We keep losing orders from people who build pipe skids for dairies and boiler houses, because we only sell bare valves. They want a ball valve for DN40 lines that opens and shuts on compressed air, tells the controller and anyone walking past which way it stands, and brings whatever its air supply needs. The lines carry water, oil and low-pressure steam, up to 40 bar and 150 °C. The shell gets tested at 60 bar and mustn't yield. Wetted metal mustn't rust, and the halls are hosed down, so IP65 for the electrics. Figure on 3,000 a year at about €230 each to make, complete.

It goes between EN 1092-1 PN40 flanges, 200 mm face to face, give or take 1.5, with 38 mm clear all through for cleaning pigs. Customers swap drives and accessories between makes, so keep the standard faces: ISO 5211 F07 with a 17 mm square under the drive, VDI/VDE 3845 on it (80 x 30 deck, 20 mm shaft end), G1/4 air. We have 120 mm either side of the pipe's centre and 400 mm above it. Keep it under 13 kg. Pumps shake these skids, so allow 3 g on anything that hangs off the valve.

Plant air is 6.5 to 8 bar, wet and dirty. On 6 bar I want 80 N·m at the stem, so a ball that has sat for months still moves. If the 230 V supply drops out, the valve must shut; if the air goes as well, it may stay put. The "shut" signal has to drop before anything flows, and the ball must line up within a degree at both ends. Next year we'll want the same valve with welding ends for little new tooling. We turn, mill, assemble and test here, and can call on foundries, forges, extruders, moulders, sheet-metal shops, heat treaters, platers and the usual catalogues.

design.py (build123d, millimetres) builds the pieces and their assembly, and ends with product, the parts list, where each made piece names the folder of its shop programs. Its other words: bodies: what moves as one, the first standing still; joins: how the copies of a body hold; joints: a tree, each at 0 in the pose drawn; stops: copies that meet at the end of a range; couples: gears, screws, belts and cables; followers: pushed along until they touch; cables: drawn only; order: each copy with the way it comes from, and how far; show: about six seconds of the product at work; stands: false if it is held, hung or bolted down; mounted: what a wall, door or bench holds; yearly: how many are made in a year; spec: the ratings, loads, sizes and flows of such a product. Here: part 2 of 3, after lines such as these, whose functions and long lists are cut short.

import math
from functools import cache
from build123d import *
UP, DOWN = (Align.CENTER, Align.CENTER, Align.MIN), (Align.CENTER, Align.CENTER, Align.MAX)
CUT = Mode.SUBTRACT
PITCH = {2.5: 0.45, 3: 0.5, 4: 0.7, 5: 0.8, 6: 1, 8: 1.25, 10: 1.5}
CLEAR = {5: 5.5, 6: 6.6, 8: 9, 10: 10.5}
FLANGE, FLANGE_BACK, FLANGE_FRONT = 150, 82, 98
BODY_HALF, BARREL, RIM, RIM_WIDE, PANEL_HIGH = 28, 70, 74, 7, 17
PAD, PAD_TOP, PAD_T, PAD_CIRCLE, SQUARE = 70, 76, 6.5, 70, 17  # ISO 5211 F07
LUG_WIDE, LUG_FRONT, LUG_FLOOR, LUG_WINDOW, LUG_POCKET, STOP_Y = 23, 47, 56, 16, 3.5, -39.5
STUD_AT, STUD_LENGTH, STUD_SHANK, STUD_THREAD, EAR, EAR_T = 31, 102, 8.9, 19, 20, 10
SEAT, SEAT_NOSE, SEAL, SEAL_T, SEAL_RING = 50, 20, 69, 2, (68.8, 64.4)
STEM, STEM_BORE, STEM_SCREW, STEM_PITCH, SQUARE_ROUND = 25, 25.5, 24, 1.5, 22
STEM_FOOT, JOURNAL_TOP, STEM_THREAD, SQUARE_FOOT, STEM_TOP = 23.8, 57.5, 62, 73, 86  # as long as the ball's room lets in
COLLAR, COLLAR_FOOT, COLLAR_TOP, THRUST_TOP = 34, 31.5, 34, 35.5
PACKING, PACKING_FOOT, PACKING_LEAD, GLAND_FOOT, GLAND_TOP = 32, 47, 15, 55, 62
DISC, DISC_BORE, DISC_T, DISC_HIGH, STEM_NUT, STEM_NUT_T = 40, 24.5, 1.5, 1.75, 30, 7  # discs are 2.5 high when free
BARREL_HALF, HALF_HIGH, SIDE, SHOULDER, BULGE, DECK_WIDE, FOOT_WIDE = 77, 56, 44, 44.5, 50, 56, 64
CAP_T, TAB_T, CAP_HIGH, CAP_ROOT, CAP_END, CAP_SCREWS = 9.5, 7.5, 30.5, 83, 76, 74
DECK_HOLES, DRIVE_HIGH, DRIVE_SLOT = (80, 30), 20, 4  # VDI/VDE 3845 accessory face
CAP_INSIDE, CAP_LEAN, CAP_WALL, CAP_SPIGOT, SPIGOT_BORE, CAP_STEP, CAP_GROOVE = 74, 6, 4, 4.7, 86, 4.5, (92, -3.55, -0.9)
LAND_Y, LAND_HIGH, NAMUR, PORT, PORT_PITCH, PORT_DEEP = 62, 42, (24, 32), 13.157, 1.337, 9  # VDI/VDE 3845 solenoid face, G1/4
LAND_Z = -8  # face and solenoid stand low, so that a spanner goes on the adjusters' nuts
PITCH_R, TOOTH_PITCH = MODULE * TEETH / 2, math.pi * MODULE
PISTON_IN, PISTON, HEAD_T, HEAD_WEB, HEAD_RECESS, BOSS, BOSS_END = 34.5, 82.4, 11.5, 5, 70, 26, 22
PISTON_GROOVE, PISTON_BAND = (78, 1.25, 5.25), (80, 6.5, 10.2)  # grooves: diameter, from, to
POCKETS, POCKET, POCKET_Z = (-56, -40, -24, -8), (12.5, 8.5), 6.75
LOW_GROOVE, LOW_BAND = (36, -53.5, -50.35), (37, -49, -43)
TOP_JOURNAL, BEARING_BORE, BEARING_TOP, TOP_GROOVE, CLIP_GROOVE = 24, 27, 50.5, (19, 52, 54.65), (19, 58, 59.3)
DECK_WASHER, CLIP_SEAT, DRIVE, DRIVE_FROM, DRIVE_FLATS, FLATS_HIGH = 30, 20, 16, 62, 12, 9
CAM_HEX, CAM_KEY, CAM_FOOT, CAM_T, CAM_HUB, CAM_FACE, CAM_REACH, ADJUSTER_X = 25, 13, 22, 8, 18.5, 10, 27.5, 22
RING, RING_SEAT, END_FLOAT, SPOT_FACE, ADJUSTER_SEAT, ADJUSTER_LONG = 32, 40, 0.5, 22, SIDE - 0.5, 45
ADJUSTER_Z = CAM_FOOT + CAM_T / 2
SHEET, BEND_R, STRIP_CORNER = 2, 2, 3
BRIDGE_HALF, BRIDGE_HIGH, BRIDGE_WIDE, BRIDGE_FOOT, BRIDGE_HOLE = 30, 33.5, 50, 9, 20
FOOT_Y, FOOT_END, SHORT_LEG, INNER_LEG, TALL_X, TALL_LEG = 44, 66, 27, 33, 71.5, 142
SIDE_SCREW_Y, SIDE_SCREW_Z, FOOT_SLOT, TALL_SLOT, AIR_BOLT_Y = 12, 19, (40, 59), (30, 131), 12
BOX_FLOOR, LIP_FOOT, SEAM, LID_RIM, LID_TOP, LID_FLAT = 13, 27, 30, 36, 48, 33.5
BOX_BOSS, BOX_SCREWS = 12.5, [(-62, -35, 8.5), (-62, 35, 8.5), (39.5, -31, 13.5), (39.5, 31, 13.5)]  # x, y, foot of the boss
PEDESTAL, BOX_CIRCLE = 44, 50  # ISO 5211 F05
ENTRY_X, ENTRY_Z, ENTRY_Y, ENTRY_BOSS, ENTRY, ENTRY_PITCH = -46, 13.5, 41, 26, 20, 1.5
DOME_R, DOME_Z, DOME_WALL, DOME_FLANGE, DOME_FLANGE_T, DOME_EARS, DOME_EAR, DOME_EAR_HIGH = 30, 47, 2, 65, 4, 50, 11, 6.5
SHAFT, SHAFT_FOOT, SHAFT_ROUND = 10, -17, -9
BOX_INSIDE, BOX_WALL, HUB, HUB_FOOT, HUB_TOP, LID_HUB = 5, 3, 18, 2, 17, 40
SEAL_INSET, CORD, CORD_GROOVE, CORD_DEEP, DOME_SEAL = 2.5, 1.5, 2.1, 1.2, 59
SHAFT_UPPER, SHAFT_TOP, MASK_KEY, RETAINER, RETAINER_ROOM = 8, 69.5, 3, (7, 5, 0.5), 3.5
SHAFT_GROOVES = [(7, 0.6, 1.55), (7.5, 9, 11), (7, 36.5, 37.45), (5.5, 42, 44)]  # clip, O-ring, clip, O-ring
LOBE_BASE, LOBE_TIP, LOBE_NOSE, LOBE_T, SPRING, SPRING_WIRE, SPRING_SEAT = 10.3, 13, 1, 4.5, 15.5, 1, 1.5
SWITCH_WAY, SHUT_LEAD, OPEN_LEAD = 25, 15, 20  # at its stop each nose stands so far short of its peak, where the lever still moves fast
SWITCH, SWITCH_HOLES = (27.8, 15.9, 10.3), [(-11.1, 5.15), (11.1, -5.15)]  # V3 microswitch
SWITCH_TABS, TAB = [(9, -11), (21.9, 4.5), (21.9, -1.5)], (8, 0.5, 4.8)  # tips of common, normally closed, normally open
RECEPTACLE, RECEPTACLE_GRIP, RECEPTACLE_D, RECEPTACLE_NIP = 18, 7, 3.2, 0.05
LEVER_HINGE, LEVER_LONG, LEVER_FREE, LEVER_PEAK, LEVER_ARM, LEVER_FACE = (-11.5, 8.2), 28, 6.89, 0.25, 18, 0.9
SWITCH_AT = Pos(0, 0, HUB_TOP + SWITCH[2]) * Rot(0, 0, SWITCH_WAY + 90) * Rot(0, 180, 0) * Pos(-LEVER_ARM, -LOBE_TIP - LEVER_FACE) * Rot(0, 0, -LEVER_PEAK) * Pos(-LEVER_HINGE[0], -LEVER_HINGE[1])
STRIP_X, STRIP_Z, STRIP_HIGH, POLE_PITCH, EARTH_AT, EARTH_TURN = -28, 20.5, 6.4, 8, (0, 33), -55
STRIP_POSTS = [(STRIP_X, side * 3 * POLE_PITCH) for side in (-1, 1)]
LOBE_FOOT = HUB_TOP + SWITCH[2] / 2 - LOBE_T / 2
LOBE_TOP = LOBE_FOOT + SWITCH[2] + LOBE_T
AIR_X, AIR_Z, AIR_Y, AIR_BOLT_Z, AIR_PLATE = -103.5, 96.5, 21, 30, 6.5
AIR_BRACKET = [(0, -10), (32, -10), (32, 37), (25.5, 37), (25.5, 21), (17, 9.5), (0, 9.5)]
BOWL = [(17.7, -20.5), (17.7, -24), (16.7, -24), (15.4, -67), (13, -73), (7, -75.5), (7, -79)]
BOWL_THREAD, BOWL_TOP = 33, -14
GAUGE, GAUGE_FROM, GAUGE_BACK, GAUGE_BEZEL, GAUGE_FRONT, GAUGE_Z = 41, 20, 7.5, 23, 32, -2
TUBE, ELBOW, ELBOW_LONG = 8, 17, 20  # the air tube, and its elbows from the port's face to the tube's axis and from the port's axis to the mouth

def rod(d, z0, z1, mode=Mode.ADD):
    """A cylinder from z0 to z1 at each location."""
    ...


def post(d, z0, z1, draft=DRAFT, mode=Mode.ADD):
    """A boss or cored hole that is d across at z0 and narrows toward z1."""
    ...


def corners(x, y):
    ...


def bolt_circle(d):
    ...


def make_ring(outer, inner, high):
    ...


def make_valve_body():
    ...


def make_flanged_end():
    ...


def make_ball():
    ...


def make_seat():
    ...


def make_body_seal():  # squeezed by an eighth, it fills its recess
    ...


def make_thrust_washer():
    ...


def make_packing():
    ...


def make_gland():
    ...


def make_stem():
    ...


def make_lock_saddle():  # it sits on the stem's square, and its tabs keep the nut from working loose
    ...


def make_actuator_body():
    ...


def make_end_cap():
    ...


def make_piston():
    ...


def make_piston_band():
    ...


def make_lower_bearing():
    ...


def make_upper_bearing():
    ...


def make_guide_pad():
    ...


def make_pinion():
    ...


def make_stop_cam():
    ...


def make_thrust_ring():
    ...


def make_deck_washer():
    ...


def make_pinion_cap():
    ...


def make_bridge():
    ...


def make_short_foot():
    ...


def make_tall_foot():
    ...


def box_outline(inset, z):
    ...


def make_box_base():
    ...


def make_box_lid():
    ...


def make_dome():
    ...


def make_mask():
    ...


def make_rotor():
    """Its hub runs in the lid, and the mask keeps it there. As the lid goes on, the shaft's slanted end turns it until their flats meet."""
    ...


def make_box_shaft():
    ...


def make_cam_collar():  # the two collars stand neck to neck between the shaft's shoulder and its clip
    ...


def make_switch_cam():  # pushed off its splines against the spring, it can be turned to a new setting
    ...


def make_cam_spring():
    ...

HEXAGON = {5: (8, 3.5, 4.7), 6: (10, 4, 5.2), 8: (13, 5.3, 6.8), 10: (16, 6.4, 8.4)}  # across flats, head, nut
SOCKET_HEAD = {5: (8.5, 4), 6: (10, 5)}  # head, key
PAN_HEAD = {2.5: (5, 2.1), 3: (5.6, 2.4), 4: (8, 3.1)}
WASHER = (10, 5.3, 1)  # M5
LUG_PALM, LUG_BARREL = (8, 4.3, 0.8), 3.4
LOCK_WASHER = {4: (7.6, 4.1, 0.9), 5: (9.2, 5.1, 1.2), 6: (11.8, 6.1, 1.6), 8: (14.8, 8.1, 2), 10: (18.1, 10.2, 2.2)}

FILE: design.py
@cache
def make_nut(d, across, high):
    with BuildPart() as nut:
        rod(across / math.cos(math.pi / 6), 0, high)
        chamfer(nut.edges().filter_by(GeomType.CIRCLE), 0.06 * across)
        with BuildSketch():
            RegularPolygon(across / 2, 6, major_radius=False)
        extrude(amount=high, mode=Mode.INTERSECT)
        if d:
            rod(d, 0, high, CUT)
    return nut.part

def make_sealing_nut():
    """Its collar holds a nylon ring that seals on both the face and the thread."""
    with BuildPart() as nut:
        add(make_nut(8, HEXAGON[8][0], 8.5))
        add(make_ring(17, 8, 3))
    return nut.part


@cache
def make_bolt(d, long):
    with BuildPart() as bolt:
        add(make_nut(0, *HEXAGON[d][:2]))
        rod(d, -long, 0)
    return bolt.part


@cache
def make_socket_screw(d, long):
    with BuildPart() as screw:
        rod(SOCKET_HEAD[d][0], 0, d)
        chamfer(screw.edges().group_by(Axis.Z)[-1], 0.5)
        rod(d, -long, 0)
        with BuildSketch(Plane.XY.offset(d)):
            RegularPolygon(SOCKET_HEAD[d][1] / 2, 6, major_radius=False)
        extrude(amount=-0.55 * d, mode=CUT)
    return screw.part


@cache
def make_pan_screw(d, long):
    head, high = PAN_HEAD[d]
    with BuildPart() as screw:
        rod(head, 0, high)
        fillet(screw.edges().group_by(Axis.Z)[-1], high / 2)
        rod(d, -long, 0)
        with Locations((0, 0, high), Location((0, 0, high), (0, 0, 90))):
            Box(d, d / 5, high / 2, align=DOWN, mode=CUT)
    return screw.part


def make_set_screw(d, long):
    with BuildPart() as screw:
        rod(d, -long, 0)
        chamfer(screw.edges().group_by(Axis.Z)[0], 0.6)
        with BuildSketch():
            RegularPolygon(d / 4, 6, major_radius=False)
        extrude(amount=-d / 2, mode=CUT)
    return screw.part


@cache
def make_stud():
    with BuildPart() as stud:
        for side in (-1, 1):
            rod(10, side * STUD_LENGTH / 2, side * (STUD_LENGTH / 2 - STUD_THREAD))
        rod(STUD_SHANK, -STUD_LENGTH / 2, STUD_LENGTH / 2)
        chamfer(stud.edges().group_by(Axis.Z)[0] + stud.edges().group_by(Axis.Z)[-1], 1)
    return stud.part


def make_lock_washer(d):  # drawn flat, as the screw presses it
    return make_ring(*LOCK_WASHER[d])


def make_disc_spring():
    with BuildPart() as disc:
        with BuildSketch(Plane.XZ):
            Polygon((DISC / 2, 0), (DISC / 2, DISC_T), (DISC_BORE / 2, DISC_HIGH), (DISC_BORE / 2, DISC_HIGH - DISC_T), align=None)
        revolve(axis=Axis.Z)
    return disc.part


@cache
def make_o_ring(bore, cord):
    with BuildPart() as ring:
        Torus((bore + cord) / 2, cord / 2)
    return ring.part


def make_lid_seal():
    with BuildPart() as seal:
        path = box_outline(SEAL_INSET, 0).wire()
        with BuildSketch(Plane(path @ 0, z_dir=path % 0)):
            Circle(CORD / 2)
        sweep(path=path)
    return seal.part


def make_circlip():
    inner = CLIP_GROOVE[0] / 2
    with BuildPart() as clip:
        with BuildSketch():
            with Locations((0, 0.5)):
                Circle(inner + 2.1)
            with Locations((-4, -inner - 1), (4, -inner - 1)):
                RectangleRounded(4, 5, 1)
                Circle(1, mode=CUT)
            Circle(inner, mode=CUT)
            Rectangle(4, CLIP_SEAT, align=(Align.CENTER, Align.MAX), mode=CUT)
        extrude(amount=1.2)
    return clip.part


def make_e_clip():
    with BuildPart() as clip:
        add(make_ring(14, 7, 0.9))
        Box(14, 5.8, 0.9, align=(Align.MIN, Align.CENTER, Align.MIN), mode=CUT)
    return clip.part


def make_bush(bore, long, flange):
    with BuildPart() as bush:
        rod(flange, 0, 1)
        rod(bore + 2.08, 1 - long, 0)  # oversize until it is pressed in
        rod(bore, 1 - long, 1, CUT)
    return bush.part


def make_entry_plug():
    with BuildPart() as plug:
        rod(ENTRY_BOSS + 0.5, 0, 4.5)
        fillet(plug.edges().group_by(Axis.Z)[-1], 2)
        rod(ENTRY, -9, 0)
        rod(ENTRY - 5, -9, 0, CUT)
        with Locations(Location((0, 0, 4.5), (0, 0, 20))):
            Box(2, 14, 2, align=DOWN, mode=CUT)
    return plug.part


@cache
def make_switch_body():
    long, high, thick = SWITCH
    with BuildPart() as body:
        with BuildSketch():
            RectangleRounded(long, high, 2.8)
            with Locations(*SWITCH_HOLES):
                Circle(1.55, mode=CUT)
        extrude(amount=thick)
        with Locations(LEVER_HINGE):
            Box(3, 2, thick, align=UP)  # the ears for the lever's pin
            with Locations((0, 0, thick / 2)):
                Box(3, 2.4, thick - 4.8, mode=CUT)
            rod(1.6, 1, thick - 1, CUT)
        with Locations(*[(x, y, thick / 2) for x, y in SWITCH_TABS]):
            Box(*TAB, align=(Align.MAX, Align.CENTER, Align.CENTER))
        with Locations((SWITCH_TABS[0][0] - TAB[0], SWITCH_TABS[0][1] - TAB[1] / 2, thick / 2)):  # the common tab is bent to lie like the others
            Box(TAB[1], 4, TAB[2], align=(Align.MAX, Align.MIN, Align.CENTER))
    return body.part


@cache
def make_receptacle():
    with BuildPart() as receptacle:
        with Locations((-RECEPTACLE_GRIP, 0, 0)):
            Box(RECEPTACLE / 2, RECEPTACLE_D, TAB[2] + 1.8, align=(Align.MIN, Align.CENTER, Align.CENTER))
        with Locations(Plane.YZ):
            rod(RECEPTACLE_D - 0.2, 0, RECEPTACLE - RECEPTACLE_GRIP)
            rod(2, RECEPTACLE / 3, RECEPTACLE, CUT)
        Box(TAB[0], TAB[1] - RECEPTACLE_NIP, TAB[2], align=(Align.MAX, Align.CENTER, Align.CENTER), mode=CUT)  # its rolled edges spring on the tab
    return receptacle.part


def make_switch_lever():
    with BuildPart() as lever:
        rod(1.4, 1.1, SWITCH[2] - 1.1)
        with Locations((LEVER_LONG / 2, LEVER_FACE - 0.25, SWITCH[2] / 2)):
            Box(LEVER_LONG, 0.5, 4.4)
    return lever.part


def make_terminal_strip():
    with BuildPart() as strip:
        Box(5, 8 * POLE_PITCH - 3, 2.5, align=UP)
        with GridLocations(0, POLE_PITCH, 1, 8):
            Box(16.5, POLE_PITCH - 1, STRIP_HIGH, align=UP)
            with Locations((-4.2, 0), (4.2, 0)):
                rod(6.1, 0, 13)
                rod(4.5, 11, 13, CUT)
            with Locations((0, 0, 3.4)):
                Cylinder(1.4, 16.5, rotation=(0, 90, 0), mode=CUT)
        with Locations(*[(0, y) for _, y in STRIP_POSTS]):  # the screws' heads lie on the poles' closed tops, between the towers
            rod(2.7, 0, STRIP_HIGH, CUT)
    return strip.part


def make_earth_lug():
    with BuildPart() as lug:
        add(make_ring(*LUG_PALM))
        with Locations((0, -3, 0)):
            Box(LUG_BARREL - 1, 5, LUG_PALM[2], align=(Align.CENTER, Align.MAX, Align.MIN))
        with Locations(Plane.XZ * Pos(0, LUG_BARREL / 2)):
            rod(LUG_BARREL, 7, 12)
            rod(2, 8, 12, CUT)
    return lug.part


def make_solenoid_body():  # at rest its spool joins P to B, and A to the exhaust
    a, b = -NAMUR[0] / 2, NAMUR[0] / 2
    with BuildPart() as body:
        Box(76, 40, 27, align=UP)
        with Locations((a, 0), (b, 0)):
            rod(20.8, 0, 1.5, CUT)
            rod(8, 0, 13, CUT)
        with Locations((-22, 0), (0, 0), (22, 0)):
            rod(PORT, 18, 27, CUT)
        with Locations((-22, 0), (0, 0)):
            rod(8, 10, 27, CUT)
        with Locations((a - 5, 0, 11), (b / 2, 0, 11)):
            Cylinder(4, 12, rotation=(0, 90, 0), mode=CUT)
        with Locations((a, -NAMUR[1] / 2), (b, NAMUR[1] / 2)):
            rod(CLEAR[5], 0, 27, CUT)
    return body.part


def make_solenoid_coil():
    with BuildPart() as coil:
        with Locations((46, 0, 14)):
            Box(16, 30, 24)  # the pilot
        with Locations((68.5, 0, 14)):
            Box(29, 29, 22)
        with Locations((68.5, -28, 14)):
            Box(21, 27, 21)  # the plug
        with Locations(Plane.YZ * Pos(0, 14)):
            rod(14, 83, 89)
    return coil.part

def make_air_heads():
    """The lubricator in front and the filter-regulator behind, on their bracket. A tube joins the outlet to the solenoid."""
    with BuildPart() as heads:
        Box(23, 4 * AIR_Y, 19.5)
        fillet(heads.edges(), 1)
        with Locations((0, -AIR_Y), (0, AIR_Y)):
            rod(40, BOWL[0][1], -9.5)
            rod(BOWL_THREAD, BOWL[0][1], BOWL_TOP, CUT)
        with Locations((0, -AIR_Y)):
            rod(23, 0, 16)
            rod(15, 11, 16, CUT)
            rod(4, BOWL_TOP, BOWL_TOP + 4, CUT)
        with Locations((0, AIR_Y)):
            post(39, -9.5, 22.5, 1)
            for z in (29.5, 31.5, 33.5):  # the bonnet's thread
                rod(28.5, z - 0.6, z + 0.6)
            rod(27, 22.5, 35)
            rod(8, 20, 35, CUT)
            rod(8, BOWL_TOP, BOWL_TOP + 6, CUT)
        with Locations(Plane((0, AIR_Y, GAUGE_Z), z_dir=(-1, 0, 0))):
            rod(16, 10, GAUGE_FROM)
            rod(9.73, GAUGE_FROM - 9, GAUGE_FROM, CUT)
        with BuildSketch(Plane.XZ):
            Polygon(*AIR_BRACKET, align=None)
        extrude(amount=4, both=True)
        with BuildSketch(Plane.YZ.offset(AIR_BRACKET[1][0])):
            with Locations((0, 13.5)):
                RectangleRounded(40, 47, 4)
            with Locations((-AIR_BOLT_Y, AIR_BOLT_Z + 5), (AIR_BOLT_Y, AIR_BOLT_Z + 5)):
                SlotCenterToCenter(10, CLEAR[6], rotation=90, mode=CUT)
        extrude(amount=-AIR_PLATE)
        with Locations(Plane.XZ.offset(2 * AIR_Y), Plane.XZ.reverse().offset(2 * AIR_Y)):
            rod(17, 0, -0.8, CUT)
            rod(PORT, 0, -11, CUT)
    return heads.part


@cache
def make_air_bowl():
    with BuildPart() as bowl:
        with BuildSketch(Plane.XZ) as section:
            Polygon((0, BOWL[0][1]), *BOWL, (0, BOWL[-1][1]), align=None)
            fillet([v for v in section.vertices() if v.X > 10 and v.Y < -60], 7)
        revolve(axis=Axis.Z)
        with PolarLocations(16.5, 8):
            with Locations((0, 0, BOWL[1][1])):
                Box(2.4, 2.8, 11.5, align=DOWN)
        add(Pos(0, 0, -83.5) * make_nut(0, 13.5, 4.5))
        rod(BOWL_THREAD, BOWL[0][1], BOWL_TOP)
        rod(6, -83.5, -80.5, CUT)
        with BuildSketch(Plane.XZ):
            Polygon((0, BOWL_TOP), (14.7, BOWL_TOP), (13.4, -66), (11, -71), (4, -73.5), (4, -79), (0, -79), align=None)
        revolve(axis=Axis.Z, mode=CUT)
    return bowl.part


def make_air_ring_nut():
    with BuildPart() as nut:
        add(Pos(0, 0, 22.5) * make_ring(37, 27, 6.3))
        chamfer(nut.edges().group_by(Axis.Z)[-1].sort_by(SortBy.RADIUS)[-1], 0.8)
        with PolarLocations(19.5, 10):
            rod(6, 24, 29, CUT)
    return nut.part


def make_air_knob():
    with BuildPart() as knob:
        post(27.5, 40, 59.5, 2)
        fillet(knob.edges().group_by(Axis.Z)[-1], 1.5)
        with PolarLocations(15, 12):
            rod(4.6, 40, 60, CUT)
        rod(26.5, 35, 40)
        rod(8, 24, 35)  # the adjusting screw
        with Locations((0, 0, 59.5)):
            Cone(9, 4, 1.8, align=UP)
    return knob.part

def make_air_drip_dome():
    with BuildPart() as dome:
        rod(17, 16, 31)
        fillet(dome.edges().group_by(Axis.Z)[-1], 3.4)
        with PolarLocations(8.8, 8, 22.5):  # finger grooves
            rod(2.2, 16, 31, CUT)
        rod(10, 31, 36)
        rod(15, 12, 16)
        rod(12, 12, 26, CUT)
        rod(4, 26, 36, CUT)
    return dome.part


def make_air_needle():
    with BuildPart() as needle:
        rod(4, 27, 42)
        post(3, 27, 22, 10)
    return needle.part


def make_air_needle_knob():
    with BuildPart() as knob:
        rod(13, 36, 46.5)
        with PolarLocations(6.7, 20):
            rod(1.2, 36, 46.5, CUT)
        rod(4, 36, 42, CUT)
    return knob.part


def make_air_riser():
    return Pos(0, 0, -68) * make_ring(4, 2.5, 72 + BOWL_TOP)


def make_air_element():
    with BuildPart() as element:
        post(15, BOWL_TOP, -32)
        rod(8, BOWL_TOP, BOWL_TOP + 5)
        with Locations((0, 0, -35)):
            Cone(11.5, 6, 3, align=UP)  # the baffle
    return element.part


def make_air_drain():
    with BuildPart() as drain:
        post(9, -83.5, -87)
        rod(6, -83.5, -80.5)
    return drain.part


def make_gauge_stem():
    with BuildPart() as stem:
        Box(11, 11, GAUGE_BACK, align=UP)
        rod(9.73, -8, 0)
    return stem.part


def make_gauge_case():
    with BuildPart() as case:
        rod(GAUGE - 1, GAUGE_BACK, GAUGE_FRONT - 4)
        fillet(case.edges().group_by(Axis.Z)[0], 2)
        rod(1.5, GAUGE_FRONT - 4, GAUGE_FRONT - 2.5)
        with Locations((0, -11), (0, 11)):
            rod(4.5, GAUGE_BACK - 1.5, GAUGE_BACK)
    return case.part


def make_gauge_bezel():
    with BuildPart() as bezel:
        rod(GAUGE, GAUGE_BEZEL, GAUGE_FRONT)
        fillet(bezel.edges().group_by(Axis.Z)[-1], 1)
        rod(GAUGE - 1, GAUGE_BEZEL, GAUGE_FRONT - 4, CUT)
        rod(GAUGE - 4, GAUGE_BEZEL, GAUGE_FRONT, CUT)
    return bezel.part


def make_gauge_dial():
    with BuildPart() as dial:
        with BuildSketch(Plane.XY.offset(GAUGE_FRONT - 4)):
            Circle(GAUGE / 2 - 2)
            Circle(1, mode=CUT)
            with PolarLocations(15.5, 21, -45, 270, endpoint=True):
                Rectangle(3, 0.5, mode=CUT)
        extrude(amount=0.5)
    return dial.part


def make_gauge_pointer():
    with BuildPart() as pointer:
        with BuildSketch(Plane.XY.offset(GAUGE_FRONT - 3.5)):
            Circle(2)
            Polygon((-1, -5), (1, -5), (0.2, 14), (-0.2, 14), align=None, rotation=135)
            Circle(0.75, mode=CUT)
        extrude(amount=1)
    return pointer.part


def make_tube_elbow():
    """A push-in fitting that screws in along z and takes the tube along x."""
    with BuildPart() as elbow:
        rod(PORT, -8, 0)
        rod(16.4, 0, 1.2)
        add(Pos(0, 0, 1.2) * make_nut(0, 17, 5))
        rod(13, 6, ELBOW)
        with Locations(Plane.YZ * Pos(0, ELBOW)):
            rod(14, -7, ELBOW_LONG)
            rod(6, 0, ELBOW_LONG, CUT)
            rod(TUBE, 4, ELBOW_LONG, CUT)
        rod(6, -8, ELBOW, CUT)
    return elbow.part


# ---- Places

VALVE = Pos(0, 0, FLANGE / 2)
ACTUATOR = VALVE * Pos(0, 0, PAD_TOP + HALF_HIGH)
DECK = ACTUATOR * Pos(0, 0, HALF_HIGH)
BOX = DECK * Pos(0, 0, BRIDGE_HIGH)
AIR = DECK * Pos(AIR_X, 0, AIR_Z)
FLIP, ALONG_X, BACKWARD = Rot(180, 0, 0), Location(Plane.YZ), Rot(-90, 0, 0)
SIDES = [Rot(0, 0, 0), Rot(0, 0, 180)]  # right, left
SOLENOID = ACTUATOR * Pos(0, LAND_Y, LAND_Z) * BACKWARD
LUBRICATOR, REGULATOR = AIR * Pos(0, -AIR_Y), AIR * Pos(0, AIR_Y)
GAUGE_AT = REGULATOR * Pos(-GAUGE_FROM, 0, GAUGE_Z) * SIDES[1] * ALONG_X
ELBOWS = [SOLENOID * Pos(0, 0, 27) * Rot(0, 0, -90), AIR * Pos(0, 0.8 - 2 * AIR_Y, 0) * Rot(90, 0, 0) * Rot(0, 0, -90)]  # mouth up on the solenoid, down on the air unit
EARTH = BOX * Pos(*EARTH_AT, HUB_TOP) * Rot(0, 0, EARTH_TURN)
SWITCHES = [BOX * Pos(0, 0, k * SWITCH[2]) * SWITCH_AT for k in (0, 1)]
RECEPTACLES = [at * Pos(*tip, SWITCH[2] / 2) for at in SWITCHES for tip in SWITCH_TABS]


def level(z):
    return Pos(0, 0, z)


def middle(seat):
    return level((seat[1] + seat[2]) / 2)


def lever_tilt(short):
    """The slope of a lever on a nose that stands so far from its peak, toward the hinge."""
    nose, a = LOBE_TIP - LOBE_NOSE, math.radians(short)
    x, y = LEVER_ARM - nose * math.sin(a), LOBE_TIP + LEVER_FACE - nose * math.cos(a)
    return LEVER_PEAK + math.degrees(math.atan2(y, x) - math.asin((LEVER_FACE + LOBE_NOSE) / math.hypot(x, y)))


LEVER_PRESSED = lever_tilt(SHUT_LEAD)

if __name__ == "__main__":
    pipe_ends = [VALVE * side * ALONG_X for side in SIDES]
    stud_seats = [end * Pos(x, y, BODY_HALF + EAR_T) for end in pipe_ends for x, y in corners(2 * STUD_AT, 2 * STUD_AT)]
    pad_seats = [VALVE * Pos(x, y, PAD_TOP - PAD_T) * FLIP for x, y in bolt_circle(PAD_CIRCLE)]
    caps = [ACTUATOR * side * ALONG_X * level(BARREL_HALF) for side in SIDES]
    pistons = [ACTUATOR * side * Pos(PISTON_IN, 0) for side in SIDES]
    adjusters = [ACTUATOR * Pos(x, ADJUSTER_SEAT, ADJUSTER_Z) * BACKWARD for x in (-ADJUSTER_X, ADJUSTER_X)]
    foot_seats = [DECK * side * Pos(DECK_HOLES[0] / 2, DECK_HOLES[1] / 2, SHEET) for side in SIDES]
    side_seats = [DECK * side * Pos(SHEET - BRIDGE_HALF, y, SIDE_SCREW_Z) * ALONG_X for side in SIDES for y in (-SIDE_SCREW_Y, SIDE_SCREW_Y)]
    lid_seats = [BOX * Pos(x, y, LID_RIM) for x, y, _ in BOX_SCREWS]
    box_seats = [BOX * Pos(x, y, -SHEET) * FLIP for x, y in bolt_circle(BOX_CIRCLE)]
    air_bolts = [DECK * Pos(-TALL_X, y, AIR_Z + AIR_BOLT_Z) * ALONG_X for y in (-AIR_BOLT_Y, AIR_BOLT_Y)]
    flat5, lock5 = WASHER[2], LOCK_WASHER[5][2]
    assembly = Compound(children=[
        VALVE * make_valve_body(),  # Valve body-1
        *[at * Rot(0, 0, 45) * make_flanged_end() for at in pipe_ends],  # Flanged end
        VALVE * Rot(90, 0, 0) * make_ball(),  # Ball-1
        *[at * make_seat() for at in pipe_ends],  # Seat
        *[at * level(BODY_HALF - SEAL_T) * make_body_seal() for at in pipe_ends],  # Body seal
        VALVE * make_stem(),  # Stem-1
        VALVE * level(COLLAR_TOP) * make_thrust_washer(),  # Thrust washer-1
        VALVE * level(PACKING_FOOT) * make_packing(),  # Packing-1
        VALVE * level(GLAND_FOOT) * make_gland(),  # Gland-1
        *[VALVE * level(GLAND_TOP + DISC_HIGH) * way * make_disc_spring() for way in (FLIP, Rot(0, 0, 0))],  # Disc spring
        VALVE * level(GLAND_TOP + 2 * DISC_HIGH) * make_nut(STEM_SCREW, STEM_NUT, STEM_NUT_T),  # Stem nut-1
        VALVE * level(SQUARE_FOOT) * Rot(0, 0, 90) * make_lock_saddle(),  # Lock saddle-1
        *[pipe_ends[0] * Pos(x, y) * make_stud() for x, y in corners(2 * STUD_AT, 2 * STUD_AT)],  # Tie stud
        *[at * make_lock_washer(10) for at in stud_seats],  # Lock washer M10
        *[at * level(LOCK_WASHER[10][2]) * Rot(0, 0, 20) * make_nut(10, HEXAGON[10][0], HEXAGON[10][2]) for at in stud_seats],  # Tie nut
        VALVE * Pos(0, STOP_Y, LUG_FLOOR) * FLIP * make_bolt(6, 20),  # Stop bolt-1
        VALVE * Pos(0, STOP_Y, PAD_TOP - LUG_POCKET) * make_nut(6, HEXAGON[6][0], 3),  # Stop nut-1
        *[at * make_lock_washer(8) for at in pad_seats],  # Lock washer M8
        *[at * level(LOCK_WASHER[8][2]) * make_bolt(8, 20) for at in pad_seats],  # Pad bolt
        ACTUATOR * make_actuator_body(),  # Actuator body-1
        *[at * make_end_cap() for at in caps],  # End cap
        *[at * middle(CAP_GROOVE) * make_o_ring(CAP_GROOVE[0], 2) for at in caps],  # Cap O-ring
        *[at * Pos(x, y, CAP_T) * make_socket_screw(6, 25) for at in caps for x, y in corners(CAP_SCREWS, CAP_SCREWS)],  # Cap screw
        *[at * make_piston() for at in pistons],  # Piston
        *[at * ALONG_X * middle(PISTON_GROOVE) * make_o_ring(PISTON_GROOVE[0], 3) for at in pistons],  # Piston O-ring
        *[at * ALONG_X * make_piston_band() for at in pistons],  # Piston band
        *[at * Pos(POCKETS[0], 0) * make_guide_pad() for at in pistons],  # Guide pad
        ACTUATOR * make_pinion(),  # Pinion-1
        ACTUATOR * make_lower_bearing(),  # Lower bearing-1
        ACTUATOR * make_upper_bearing(),  # Upper bearing-1
        ACTUATOR * middle(LOW_GROOVE) * make_o_ring(LOW_GROOVE[0], 2.5),  # Lower pinion O-ring-1
        ACTUATOR * middle(TOP_GROOVE) * make_o_ring(TOP_GROOVE[0], 2),  # Upper pinion O-ring-1
        ACTUATOR * level(CAM_FOOT) * make_stop_cam(),  # Stop cam-1
        ACTUATOR * level(CAM_FOOT + CAM_T) * make_thrust_ring(),  # Thrust ring-1
        DECK * make_deck_washer(),  # Deck washer-1
        DECK * level(1) * make_ring(28, CLIP_SEAT, 1),  # Shim ring-1
        ACTUATOR * level(CLIP_GROOVE[1]) * make_circlip(),  # Circlip-1
        DECK * make_pinion_cap(),  # Pinion cap-1
        *[at * level(CAM_FACE + ADJUSTER_LONG - ADJUSTER_SEAT) * make_set_screw(8, ADJUSTER_LONG) for at in adjusters],  # Adjuster
        *[at * make_sealing_nut() for at in adjusters],  # Adjuster nut
        SOLENOID * make_solenoid_body(),  # Solenoid body-1
        SOLENOID * make_solenoid_coil(),  # Solenoid coil-1
        *[SOLENOID * Pos(side * NAMUR[0] / 2, 0, 0.75) * make_o_ring(16, 2) for side in (-1, 1)],  # Port O-ring
        *[SOLENOID * Pos(side * NAMUR[0] / 2, side * NAMUR[1] / 2, 27) * make_socket_screw(5, 35) for side in (-1, 1)],  # Solenoid screw
        DECK * make_bridge(),  # Bridge-1
        DECK * make_short_foot(),  # Short foot-1
        DECK * SIDES[1] * make_tall_foot(),  # Tall foot-1
        *[at * make_ring(*WASHER) for at in foot_seats + side_seats + lid_seats],  # Washer M5
        *[at * level(flat5) * make_lock_washer(5) for at in foot_seats + side_seats],  # Lock washer M5
        *[at * level(flat5 + lock5) * Rot(0, 0, 30) * make_bolt(5, 12) for at in foot_seats],  # Foot screw
        *[at * level(flat5 + lock5) * make_bolt(5, 10) for at in side_seats],  # Side screw
        *[at * make_lock_washer(6) for at in box_seats],  # Lock washer M6
        *[at * level(LOCK_WASHER[6][2]) * make_bolt(6, 12) for at in box_seats],  # Box screw
        BOX * make_box_base(),  # Box base-1
        BOX * make_box_lid(),  # Box lid-1
        BOX * level(SEAM - CORD_DEEP / 2) * make_lid_seal(),  # Lid seal-1
        *[at * level(flat5) * make_bolt(5, 16) for at in lid_seats],  # Lid screw
        *[at * level(SEAM - LID_RIM) * make_ring(*RETAINER) for at in lid_seats],  # Screw retainer
        *[BOX * Pos(ENTRY_X, side * ENTRY_Y, ENTRY_Z) * Rot(-90 * side, 0, 0) * make_entry_plug() for side in (-1, 1)],  # Entry plug
        BOX * make_box_shaft(),  # Box shaft-1
        BOX * level(HUB_TOP) * make_bush(SHAFT, 15, 18),  # Base bush-1
        BOX * level(LID_HUB) * FLIP * make_bush(SHAFT_UPPER, 7.5, 15),  # Lid bush-1
        BOX * middle(SHAFT_GROOVES[1]) * make_o_ring(SHAFT_GROOVES[1][0], CORD),  # Lower shaft O-ring-1
        BOX * middle(SHAFT_GROOVES[3]) * make_o_ring(SHAFT_GROOVES[3][0], CORD),  # Upper shaft O-ring-1
        *[BOX * level(z) * make_e_clip() for _, z, _ in SHAFT_GROOVES[::2]],  # Shaft clip
        *[BOX * at * make_cam_collar() for at in (level(LOBE_FOOT), level(LOBE_TOP) * FLIP)],  # Cam collar
        BOX * level(LOBE_FOOT) * Rot(0, 0, SWITCH_WAY + SHUT_LEAD) * make_switch_cam(),  # Switch cam-1
        BOX * level(LOBE_TOP) * Rot(0, 0, SWITCH_WAY - OPEN_LEAD - 90) * FLIP * make_switch_cam(),  # Switch cam-2
        BOX * level(LOBE_FOOT + LOBE_T - SPRING_SEAT) * make_cam_spring(),  # Cam spring-1
        *[at * make_switch_body() for at in SWITCHES],  # Microswitch
        *[at * Pos(*LEVER_HINGE) * Rot(0, 0, tilt) * make_switch_lever() for at, tilt in zip(SWITCHES, (LEVER_PRESSED, LEVER_FREE))],  # Microswitch lever
        *[at * make_receptacle() for at in RECEPTACLES],  # Receptacle
        *[SWITCHES[1] * Pos(x, y) * FLIP * make_pan_screw(3, 25) for x, y in SWITCH_HOLES],  # Switch screw
        BOX * Pos(STRIP_X, 0, STRIP_Z) * make_terminal_strip(),  # Terminal strip-1
        *[BOX * Pos(x, y, STRIP_Z + STRIP_HIGH) * make_pan_screw(2.5, 12) for x, y in STRIP_POSTS],  # Strip screw
        EARTH * make_earth_lug(),  # Earth lug-1

        EARTH * level(LUG_PALM[2]) * make_lock_washer(4),  # Lock washer M4-1
        EARTH * level(LUG_PALM[2] + LOCK_WASHER[4][2]) * make_pan_screw(4, 6),  # Earth screw-1
        BOX * make_rotor(),  # Indicator rotor-1
        BOX * make_mask(),  # Indicator mask-1
        BOX * make_dome(),  # Dome-1
        BOX * level(LID_TOP - CORD_DEEP / 2) * make_o_ring(DOME_SEAL, CORD),  # Dome O-ring-1
        *[BOX * Pos(x, y, LID_TOP + 3) * make_pan_screw(3, 8) for x, y in corners(DOME_EARS, DOME_EARS)],  # Dome screw
        AIR * make_air_heads(),  # Air unit heads-1
        *[at * make_air_bowl() for at in (LUBRICATOR, REGULATOR)],  # Air unit bowl
        REGULATOR * make_air_ring_nut(),  # Air unit ring nut-1
        REGULATOR * make_air_knob(),  # Air unit knob-1
        REGULATOR * make_air_element(),  # Air unit element-1
        REGULATOR * make_air_drain(),  # Air unit drain-1
        LUBRICATOR * make_air_drip_dome(),  # Air unit drip dome-1
        LUBRICATOR * make_air_needle(),  # Air unit needle-1
        LUBRICATOR * make_air_needle_knob(),  # Air unit needle knob-1
        LUBRICATOR * make_air_riser(),  # Air unit riser-1
        GAUGE_AT * make_gauge_stem(),  # Gauge stem-1
        GAUGE_AT * make_gauge_case(),  # Gauge case-1
        GAUGE_AT * make_gauge_bezel(),  # Gauge bezel-1
        GAUGE_AT * make_gauge_dial(),  # Gauge dial-1
        GAUGE_AT * make_gauge_pointer(),  # Gauge pointer-1
        *[at * make_tube_elbow() for at in ELBOWS],  # Tube elbow
        *[at * level(-AIR_PLATE) * FLIP * make_bolt(6, 20) for at in air_bolts],  # Air unit bolt
        *[at * level(SHEET) * make_nut(6, HEXAGON[6][0], HEXAGON[6][2]) for at in air_bolts],  # Air unit nut
    ])


# ---- Product


def made(name, material, finish, **more):
    return {name: {"folder": name.lower().replace(" ", "_"), "material": material, "finish": finish, **more}}


def bought(name, what, material="stainless steel 304", finish="stainless steel", **more):
    return {name: {"bought": what, "material": material, "finish": finish, **more}}


def o_ring(name, bore, cord):
    return bought(name, f"ORING {bore}x{cord}", "rubber NBR", "black rubber")


def thread(male, d, pitch, z0, z1, y=0):
    return {"male": male, "d": d, "pitch": pitch, "from": [0, y, z0], "to": [0, y, z1]}


def point(place, *xyz):
    return [round(v, 3) for v in (place * Pos(*xyz)).position]


def way(place, *xyz):
    return [round(a - b, 3) for a, b in zip(point(place, *xyz), point(place, 0, 0, 0))]


def copies(name, *numbers):
    return [f"{name}-{n}" for n in numbers or [1]]


def put(names, source=None, travel=40):
    return {"put": names, **({"from": source, "travel": travel} if source else {})}


def slip(names, first, out):
    """A fastener with little room: off its seat by first, then out sideways."""
    return {"put": names, "path": [first, [50 * v for v in out]]}


def one_by_one(names, source, travel=40):
    return [put([name if name[-2] == "-" else name + "-1"], source, travel) for name in names]


def terminal(pole):
    return point(BOX, STRIP_X + 8, (pole - 3.5) * POLE_PITCH, STRIP_Z + 3.4)

def wire(pole, receptacle, radius):
    """From a switch's tab round the front of the cams to its pole."""
    at, z = RECEPTACLES[receptacle], STRIP_Z + 3.4
    through = [["frame", point(at, RECEPTACLE - RECEPTACLE_GRIP - 2, 0, 0), way(at, 1, 0, 0)], ["frame", point(BOX, 0, -radius, z), LEFT]]
    if pole > 2:
        through += [["frame", point(BOX, STRIP_X + 6 + 1.7 * pole, y, z), REAR] for y in (-11, (pole - 4) * POLE_PITCH)]
    return {"d": 1.6, "finish": "red plastic", "through": through + [["frame", terminal(pole), LEFT]]}


ABOVE, BELOW, RIGHT, LEFT, FRONT, REAR = [0, 0, 1], [0, 0, -1], [1, 0, 0], [-1, 0, 0], [0, -1, 0], [0, 1, 0]
SS316, A380, POM, BLACK, WHITE = "stainless steel 316", "aluminium A380", "acetal (POM)", "black plastic", "white plastic"
AIR_UNIT, GAUGE_UNIT = "filter-regulator and lubricator with bracket, G1/4, 0.5 to 8.5 bar", "regulator gauge 41 mm with chrome bezel, 0 to 10 bar, rear G1/8"
SOLENOID_UNIT, SWITCH_UNIT = "pneumatic solenoid valve 5/2, NAMUR, G1/4, 230 V AC 3.5 W", "changeover microswitch, V3 size with plain lever and bent common tab, 5 A 250 V"
STROKE, SWING = PITCH_R * math.pi / 2, LEVER_FREE - LEVER_PRESSED
FOUR = (1, 2, 3, 4)
AIR_PARTS = [f"Air unit {n}-1" for n in ("heads", "bowl", "ring nut", "knob", "element", "drain", "drip dome", "needle", "needle knob", "riser")] + ["Air unit bowl-2"]
GAUGE_PARTS = [f"Gauge {n}-1" for n in ("stem", "case", "bezel", "dial", "pointer")]
PINION_RINGS = ["Lower bearing-1", "Lower pinion O-ring-1", "Upper pinion O-ring-1"]
CAM_STACK = ["Cam collar-1", "Switch cam-1", "Cam spring-1", "Switch cam-2", "Cam collar-2"]

product = {
    "name": "Pneumatic three-piece flanged ball valve DN40 with switch box and air unit",
    "yearly": 3000,
    "pieces": {
        **made("Valve body", SS316, "stainless steel"),
        **made("Flanged end", SS316, "stainless steel"),
        **made("Ball", SS316, "chrome"),  # polished bright, not plated
        **made("Seat", "PTFE", WHITE),
        **made("Body seal", "PTFE", WHITE),
        **made("Stem", "stainless steel 1.4462", "stainless steel", threads=[thread(True, STEM_SCREW, STEM_PITCH, STEM_THREAD, SQUARE_FOOT)]),
        **made("Thrust washer", "PTFE", WHITE),
        **made("Packing", "PTFE", WHITE),
        **made("Gland", "stainless steel 304", "stainless steel"),
        **made("Lock saddle", "stainless steel 304", "stainless steel"),
        **made("Actuator body", "aluminium 6063-T6", "#b4b4b0 anodised aluminium", threads=[
            {"male": False, "d": 8, "pitch": PITCH[8], "from": [x, ADJUSTER_SEAT, ADJUSTER_Z], "to": [x, ADJUSTER_SEAT - 11, ADJUSTER_Z]} for x in (-ADJUSTER_X, ADJUSTER_X)]),
        **made("End cap", A380, "#c8202a paint"),
        **made("Piston", A380, "aluminium"),
        **made("Piston band", POM, WHITE, flexible=True),
        **made("Guide pad", POM, WHITE),
        **made("Pinion", "steel C45", "nickel"),
        **made("Lower bearing", POM, WHITE, flexible=True),
        **made("Upper bearing", POM, WHITE, flexible=True),
        **made("Stop cam", "steel C45", "blackened steel"),
        **made("Thrust ring", POM, WHITE),
        **made("Deck washer", POM, WHITE),
        **made("Pinion cap", "ABS", BLACK),
        **made("Bridge", "steel DC01", "black paint"),
        **made("Short foot", "steel DC01", "black paint"),
        **made("Tall foot", "steel DC01", "black paint"),
        **made("Box base", A380, "black paint"),
        **made("Box lid", A380, "black paint"),
        **made("Box shaft", "stainless steel 304", "stainless steel"),
        **made("Cam collar", POM, BLACK),
        **made("Switch cam", POM, "red plastic"),
        **made("Cam spring", "stainless steel 304", "stainless steel"),
        **made("Indicator rotor", "ABS", "#d02020 plastic"),
        **made("Indicator mask", "ABS", BLACK),
        **made("Dome", "PC", "clear"),
        **bought("Disc spring", "disc spring for valve stems, 40 x 24.5 x 1.5, stainless, 2400 N", "stainless spring steel 301", grams=9),
        **bought("Stem nut", "hex lock nut M24x1.5, 30 across flats, 7 high, A2", threads=[thread(False, STEM_SCREW, STEM_PITCH, 0, STEM_NUT_T)]),
        **bought("Tie stud", f"double-end stud M10 x {STUD_LENGTH} A2-70", threads=[thread(True, 10, 1.5, s * STUD_LENGTH / 2, s * (STUD_LENGTH / 2 - STUD_THREAD)) for s in (-1, 1)]),
        **bought("Tie nut", "ISO4032 M10"),
        **bought("Stop bolt", "ISO4017 M6x20"),
        **bought("Stop nut", "ISO4035 M6"),
        **bought("Pad bolt", "ISO4017 M8x20"),
        **bought("Cap screw", "ISO4762 M6x25"),
        **bought("Adjuster", f"ISO4026 M8x{ADJUSTER_LONG}"),
        **bought("Adjuster nut", "sealing lock nut M8 with collar and nylon ring, 13 across flats, 8.5 high", "zinc steel", "zinc steel", threads=[thread(False, 8, PITCH[8], 0, 8.5)]),
        **bought("Solenoid screw", "ISO4762 M5x35"),
        **bought("Washer M5", "ISO7089 M5"),
        **bought("Foot screw", "ISO4017 M5x12"),
        **bought("Side screw", "ISO4017 M5x10"),
        **bought("Box screw", "ISO4017 M6x12"),
        **bought("Lid screw", "ISO4017 M5x16"),
        **bought("Screw retainer", "retaining washer for captive screws M5, 7 x 0.5, polyamide", "PA6", WHITE, threads=[thread(False, 5, PITCH[5], 0, RETAINER[2])]),
        **bought("Receptacle", "insulated push-on receptacle 4.8 x 0.5, for 0.5 to 1.5 mm2", "brass", "red plastic", grams=0.5),
        **bought("Switch screw", "ISO7045 M3x25"),
        **bought("Strip screw", "ISO7045 M2.5x12"),
        **bought("Earth screw", "ISO7045 M4x6"),
        **bought("Earth lug", "crimp ring lug DIN 46234 4-1, for 1 mm2 wire and M4", "copper, tinned", "tin", grams=0.6),
        **bought("Dome screw", "ISO7045 M3x8"),
        **bought("Air unit bolt", "ISO4017 M6x20", "zinc steel", "zinc steel"),
        **bought("Air unit nut", "ISO4032 M6", "zinc steel", "zinc steel"),
        **bought("Shaft clip", "DIN6799 7"),
        **bought("Circlip", "shaft circlip DIN 471 20 x 1.2, groove 19 x 1.3", "stainless spring steel 301", flexible=True),
        **bought("Shim ring", "shim ring 20 x 28 x 1, stainless, DIN 988"),
        **bought("Lock washer M4", "spring lock washer M4, DIN 127 B, 4.1 x 7.6 x 0.9"),
        **bought("Lock washer M5", "spring lock washer M5, DIN 127 B, 5.1 x 9.2 x 1.2"),
        **bought("Lock washer M6", "spring lock washer M6, DIN 127 B, 6.1 x 11.8 x 1.6"),
        **bought("Lock washer M8", "spring lock washer M8, DIN 127 B, 8.1 x 14.8 x 2"),
        **bought("Lock washer M10", "spring lock washer M10, DIN 127 B, 10.2 x 18.1 x 2.2"),
        **o_ring("Cap O-ring", CAP_GROOVE[0], 2),
        **o_ring("Piston O-ring", PISTON_GROOVE[0], 3),
        **o_ring("Lower pinion O-ring", LOW_GROOVE[0], 2.5),
        **o_ring("Upper pinion O-ring", TOP_GROOVE[0], 2),
        **o_ring("Port O-ring", 16, 2),
        **o_ring("Lower shaft O-ring", SHAFT_GROOVES[1][0], CORD),
        **o_ring("Upper shaft O-ring", SHAFT_GROOVES[3][0], CORD),
        **o_ring("Dome O-ring", DOME_SEAL, CORD),
        **bought("Lid seal", "O-ring 100 x 1.5 NBR, laid in its groove", "rubber NBR", "black rubber"),
        **bought("Base bush", "flanged plain bush 10 x 12 x 15, flange 18, plastic", "PA6", "dark grey plastic"),
        **bought("Lid bush", "flanged plain bush 8 x 10 x 7.5, flange 15, plastic", "PA6", "dark grey plastic"),
        **bought("Entry plug", "slotted blanking plug M20x1.5, nylon, IP68", "PA6", BLACK, threads=[thread(True, ENTRY, ENTRY_PITCH, 0, -9)]),
        **bought("Microswitch", SWITCH_UNIT, "PBT-GF30", BLACK, grams=6.1),
        **bought("Microswitch lever", SWITCH_UNIT, grams=0.6),
        **bought("Terminal strip", "eight-way screw terminal strip, 8 mm pitch, 450 V 24 A", "PA6", WHITE, grams=18),
        **bought("Solenoid body", SOLENOID_UNIT, "aluminium", "aluminium", grams=190, threads=[thread(False, PORT, PORT_PITCH, 27, 18)]),
        **bought("Solenoid coil", SOLENOID_UNIT, "PA6", BLACK, grams=100),
        **bought("Air unit heads", AIR_UNIT, A380, "black paint", grams=260, threads=[
            {"male": False, "d": 9.73, "pitch": 0.907, "from": [-GAUGE_FROM, AIR_Y, GAUGE_Z], "to": [9 - GAUGE_FROM, AIR_Y, GAUGE_Z]},
            {"male": False, "d": PORT, "pitch": PORT_PITCH, "from": [0, 0.8 - 2 * AIR_Y, 0], "to": [0, 11 - 2 * AIR_Y, 0]},
            *[thread(False, BOWL_THREAD, 1.5, BOWL[0][1], BOWL_TOP, y) for y in (-AIR_Y, AIR_Y)], thread(False, 8, 1, 35, 20, AIR_Y), thread(False, 8, 1, BOWL_TOP, BOWL_TOP + 6, AIR_Y), thread(False, 15, 1, 16, 11, -AIR_Y)]),
        **bought("Air unit bowl", AIR_UNIT, "PC", "clear", threads=[thread(True, BOWL_THREAD, 1.5, BOWL[0][1], BOWL_TOP)]),
        **bought("Air unit ring nut", AIR_UNIT, POM, "#c8202a plastic"),
        **bought("Air unit knob", AIR_UNIT, POM, BLACK, grams=10, threads=[thread(True, 8, 1, 35, 24)]),
        **bought("Air unit element", AIR_UNIT, "sintered bronze", "brass", grams=10, threads=[thread(True, 8, 1, BOWL_TOP, BOWL_TOP + 5)]),
        **bought("Air unit drain", AIR_UNIT, POM, BLACK),
        **bought("Air unit drip dome", AIR_UNIT, "PC", "clear", threads=[thread(False, 4, 0.5, 26, 36), thread(True, 15, 1, 16, 12)]),
        **bought("Air unit needle", AIR_UNIT, "brass", "brass", threads=[thread(True, 4, 0.5, 27, 36)]),
        **bought("Air unit needle knob", AIR_UNIT, POM, BLACK),
        **bought("Air unit riser", AIR_UNIT, "PA6", "clear"),
        **bought("Gauge stem", GAUGE_UNIT, "brass", "brass", threads=[thread(True, 9.73, 0.907, 0, -8)]),
        **bought("Gauge case", GAUGE_UNIT, "mild steel S235", "black paint", grams=40),
        **bought("Gauge bezel", GAUGE_UNIT, "mild steel S235", "chrome"),
        **bought("Gauge dial", GAUGE_UNIT, "aluminium", "white paint"),
        **bought("Gauge pointer", GAUGE_UNIT, "aluminium", "black paint"),
        **bought("Tube elbow", "push-in elbow G1/4 for 8 mm tube, swivelling", "brass", "nickel", grams=20, threads=[thread(True, PORT, PORT_PITCH, 0, -8)]),
    },
    "bodies": {
        "frame": ["Valve body-1"],
        # Pinion, stem, ball and box shaft drive each other by square and tongues, with play, and the ball floats along its slot.
        "spindle": ["Pinion-1", *PINION_RINGS, "Stop cam-1", "Thrust ring-1", "Shim ring-1", "Circlip-1", "Pinion cap-1",
                    "Stem-1", "Ball-1", "Gland-1", *copies("Disc spring", 1, 2), "Stem nut-1", "Lock saddle-1",
                    "Box shaft-1", "Lower shaft O-ring-1", "Upper shaft O-ring-1", *copies("Shaft clip", 1, 2), *CAM_STACK, "Indicator rotor-1"],
        "right piston": ["Piston-1", "Piston O-ring-1", "Piston band-1", "Guide pad-1"],
        "left piston": ["Piston-2", "Piston O-ring-2", "Piston band-2", "Guide pad-2"],
        "shut lever": ["Microswitch lever-1"],
        "open lever": ["Microswitch lever-2"],
    },
    "joins": [["Pinion cap-1", "Pinion-1", "press"], ["Base bush-1", "Box base-1", "press"], ["Lid bush-1", "Box lid-1", "press"],
              *[[f"Receptacle-{n + 1}", f"Microswitch-{n // 3 + 1}", "press"] for n in range(6)],
              ["Air unit riser-1", "Air unit heads-1", "press"], ["Air unit drain-1", "Air unit bowl-2", "press"], ["Air unit needle knob-1", "Air unit needle-1", "press"],
              ["Gauge bezel-1", "Gauge case-1", "crimp"], ["Gauge pointer-1", "Gauge case-1", "press"]],
    "joints": [
        {"name": "turn", "type": "hinge", "on": "frame", "moves": "spindle", "at": point(ACTUATOR, 0, 0, 0), "axis": ABOVE, "range": [0, 90]},
        {"name": "right stroke", "type": "slide", "on": "frame", "moves": "right piston", "at": point(ACTUATOR, PISTON_IN, 0, 0), "axis": RIGHT, "range": [0, STROKE]},
        {"name": "left stroke", "type": "slide", "on": "frame", "moves": "left piston", "at": point(ACTUATOR, -PISTON_IN, 0, 0), "axis": LEFT, "range": [0, STROKE]},
        {"name": "shut signal", "type": "hinge", "on": "frame", "moves": "shut lever", "at": point(SWITCHES[0], *LEVER_HINGE, SWITCH[2] / 2), "axis": ABOVE, "range": [-SWING, 6.8 - SWING]},
        {"name": "open signal", "type": "hinge", "on": "frame", "moves": "open lever", "at": point(SWITCHES[1], *LEVER_HINGE, SWITCH[2] / 2), "axis": ABOVE, "range": [0, 6.8]},
    ],
    "stops": [{"joint": "turn", "at": 0, "between": ["Stop cam-1", "Adjuster-1"]}, {"joint": "turn", "at": 90, "between": ["Stop cam-1", "Adjuster-2"]}],
    "couples": [{"follows": "turn", "drive": "right stroke", "ratio": 90 / STROKE, "between": ["Pinion-1", "Piston-1"]},
                {"follows": "left stroke", "drive": "turn", "ratio": STROKE / 90, "between": ["Piston-2", "Pinion-1"]}],
    "followers": [{"joint": "shut signal", "between": ["Microswitch lever-1", "Switch cam-1"], "toward": -1},
                  {"joint": "open signal", "between": ["Microswitch lever-2", "Switch cam-2"], "toward": -1}],
    # The controller's fused circuits come in by a gland in place of an entry plug, and rise through the open trough to the strip
    "cables": [wire(pole, receptacle, 30 - 2.5 * pole) for pole, receptacle in enumerate((3, 5, 4, 0, 2, 1))] + [
        {"d": 2, "finish": "green and yellow plastic", "through": [
            ["frame", point(EARTH, 0, -11, LUG_BARREL / 2), way(EARTH, 0, -1, 0)], ["frame", terminal(6), LEFT]]},
        {"d": 5, "finish": "black rubber", "through": [["frame", point(SOLENOID, x, -23, 14), LEFT] for x in (58, -30)]},  # the coil's lead
        {"d": TUBE, "finish": BLACK, "through": [  # the air tube, from the lubricator round the bowls and under the gauge to the solenoid
            ["frame", point(ELBOWS[1], 4, 0, ELBOW), BELOW], ["frame", point(ELBOWS[1], 34, 0, ELBOW), BELOW],
            ["frame", point(AIR, -36.5, -20, -70), REAR], ["frame", point(AIR, -36.5, 40, -75), REAR],
            ["frame", point(SOLENOID, -50, -71, 27 + ELBOW), RIGHT],
            ["frame", point(ELBOWS[0], 23, 0, ELBOW), BELOW], ["frame", point(ELBOWS[0], 4, 0, ELBOW), BELOW]]}],
    "order": [
        put(["Valve body-1"]),
        {"group": "stem", "steps": [put(["Stem-1"]), put(["Thrust washer-1"], ABOVE, 60)]},
        {"put": ["@stem"], "path": [[0, 0, -STEM_FOOT - 31.45], [60, 0, 0]]},
        *one_by_one(["Packing", "Gland", "Disc spring-1", "Disc spring-2", "Stem nut", "Lock saddle"], ABOVE, 50),
        put(["Ball-1"], RIGHT, 70),
        slip(["Stop bolt-1"], [0, 0, -21], FRONT), put(["Stop nut-1"], ABOVE),
        *[{"group": f"end {n}", "steps": [put([f"Flanged end-{n}"]), put([f"Seat-{n}", f"Body seal-{n}"], inward)]} for n, inward in ((1, LEFT), (2, RIGHT))],
        put(["@end 1"], RIGHT), put(copies("Tie stud", *FOUR), LEFT, 110), put(["@end 2"], LEFT),
        *[slip(copies(name, 4 * n - k, 4 * n - k - 1), [14 * side, 0, 0], [0, out * side, 0])
          for n, side in ((1, 1), (2, -1)) for name in ("Lock washer M10", "Tie nut") for k, out in ((0, 1), (2, -1))],
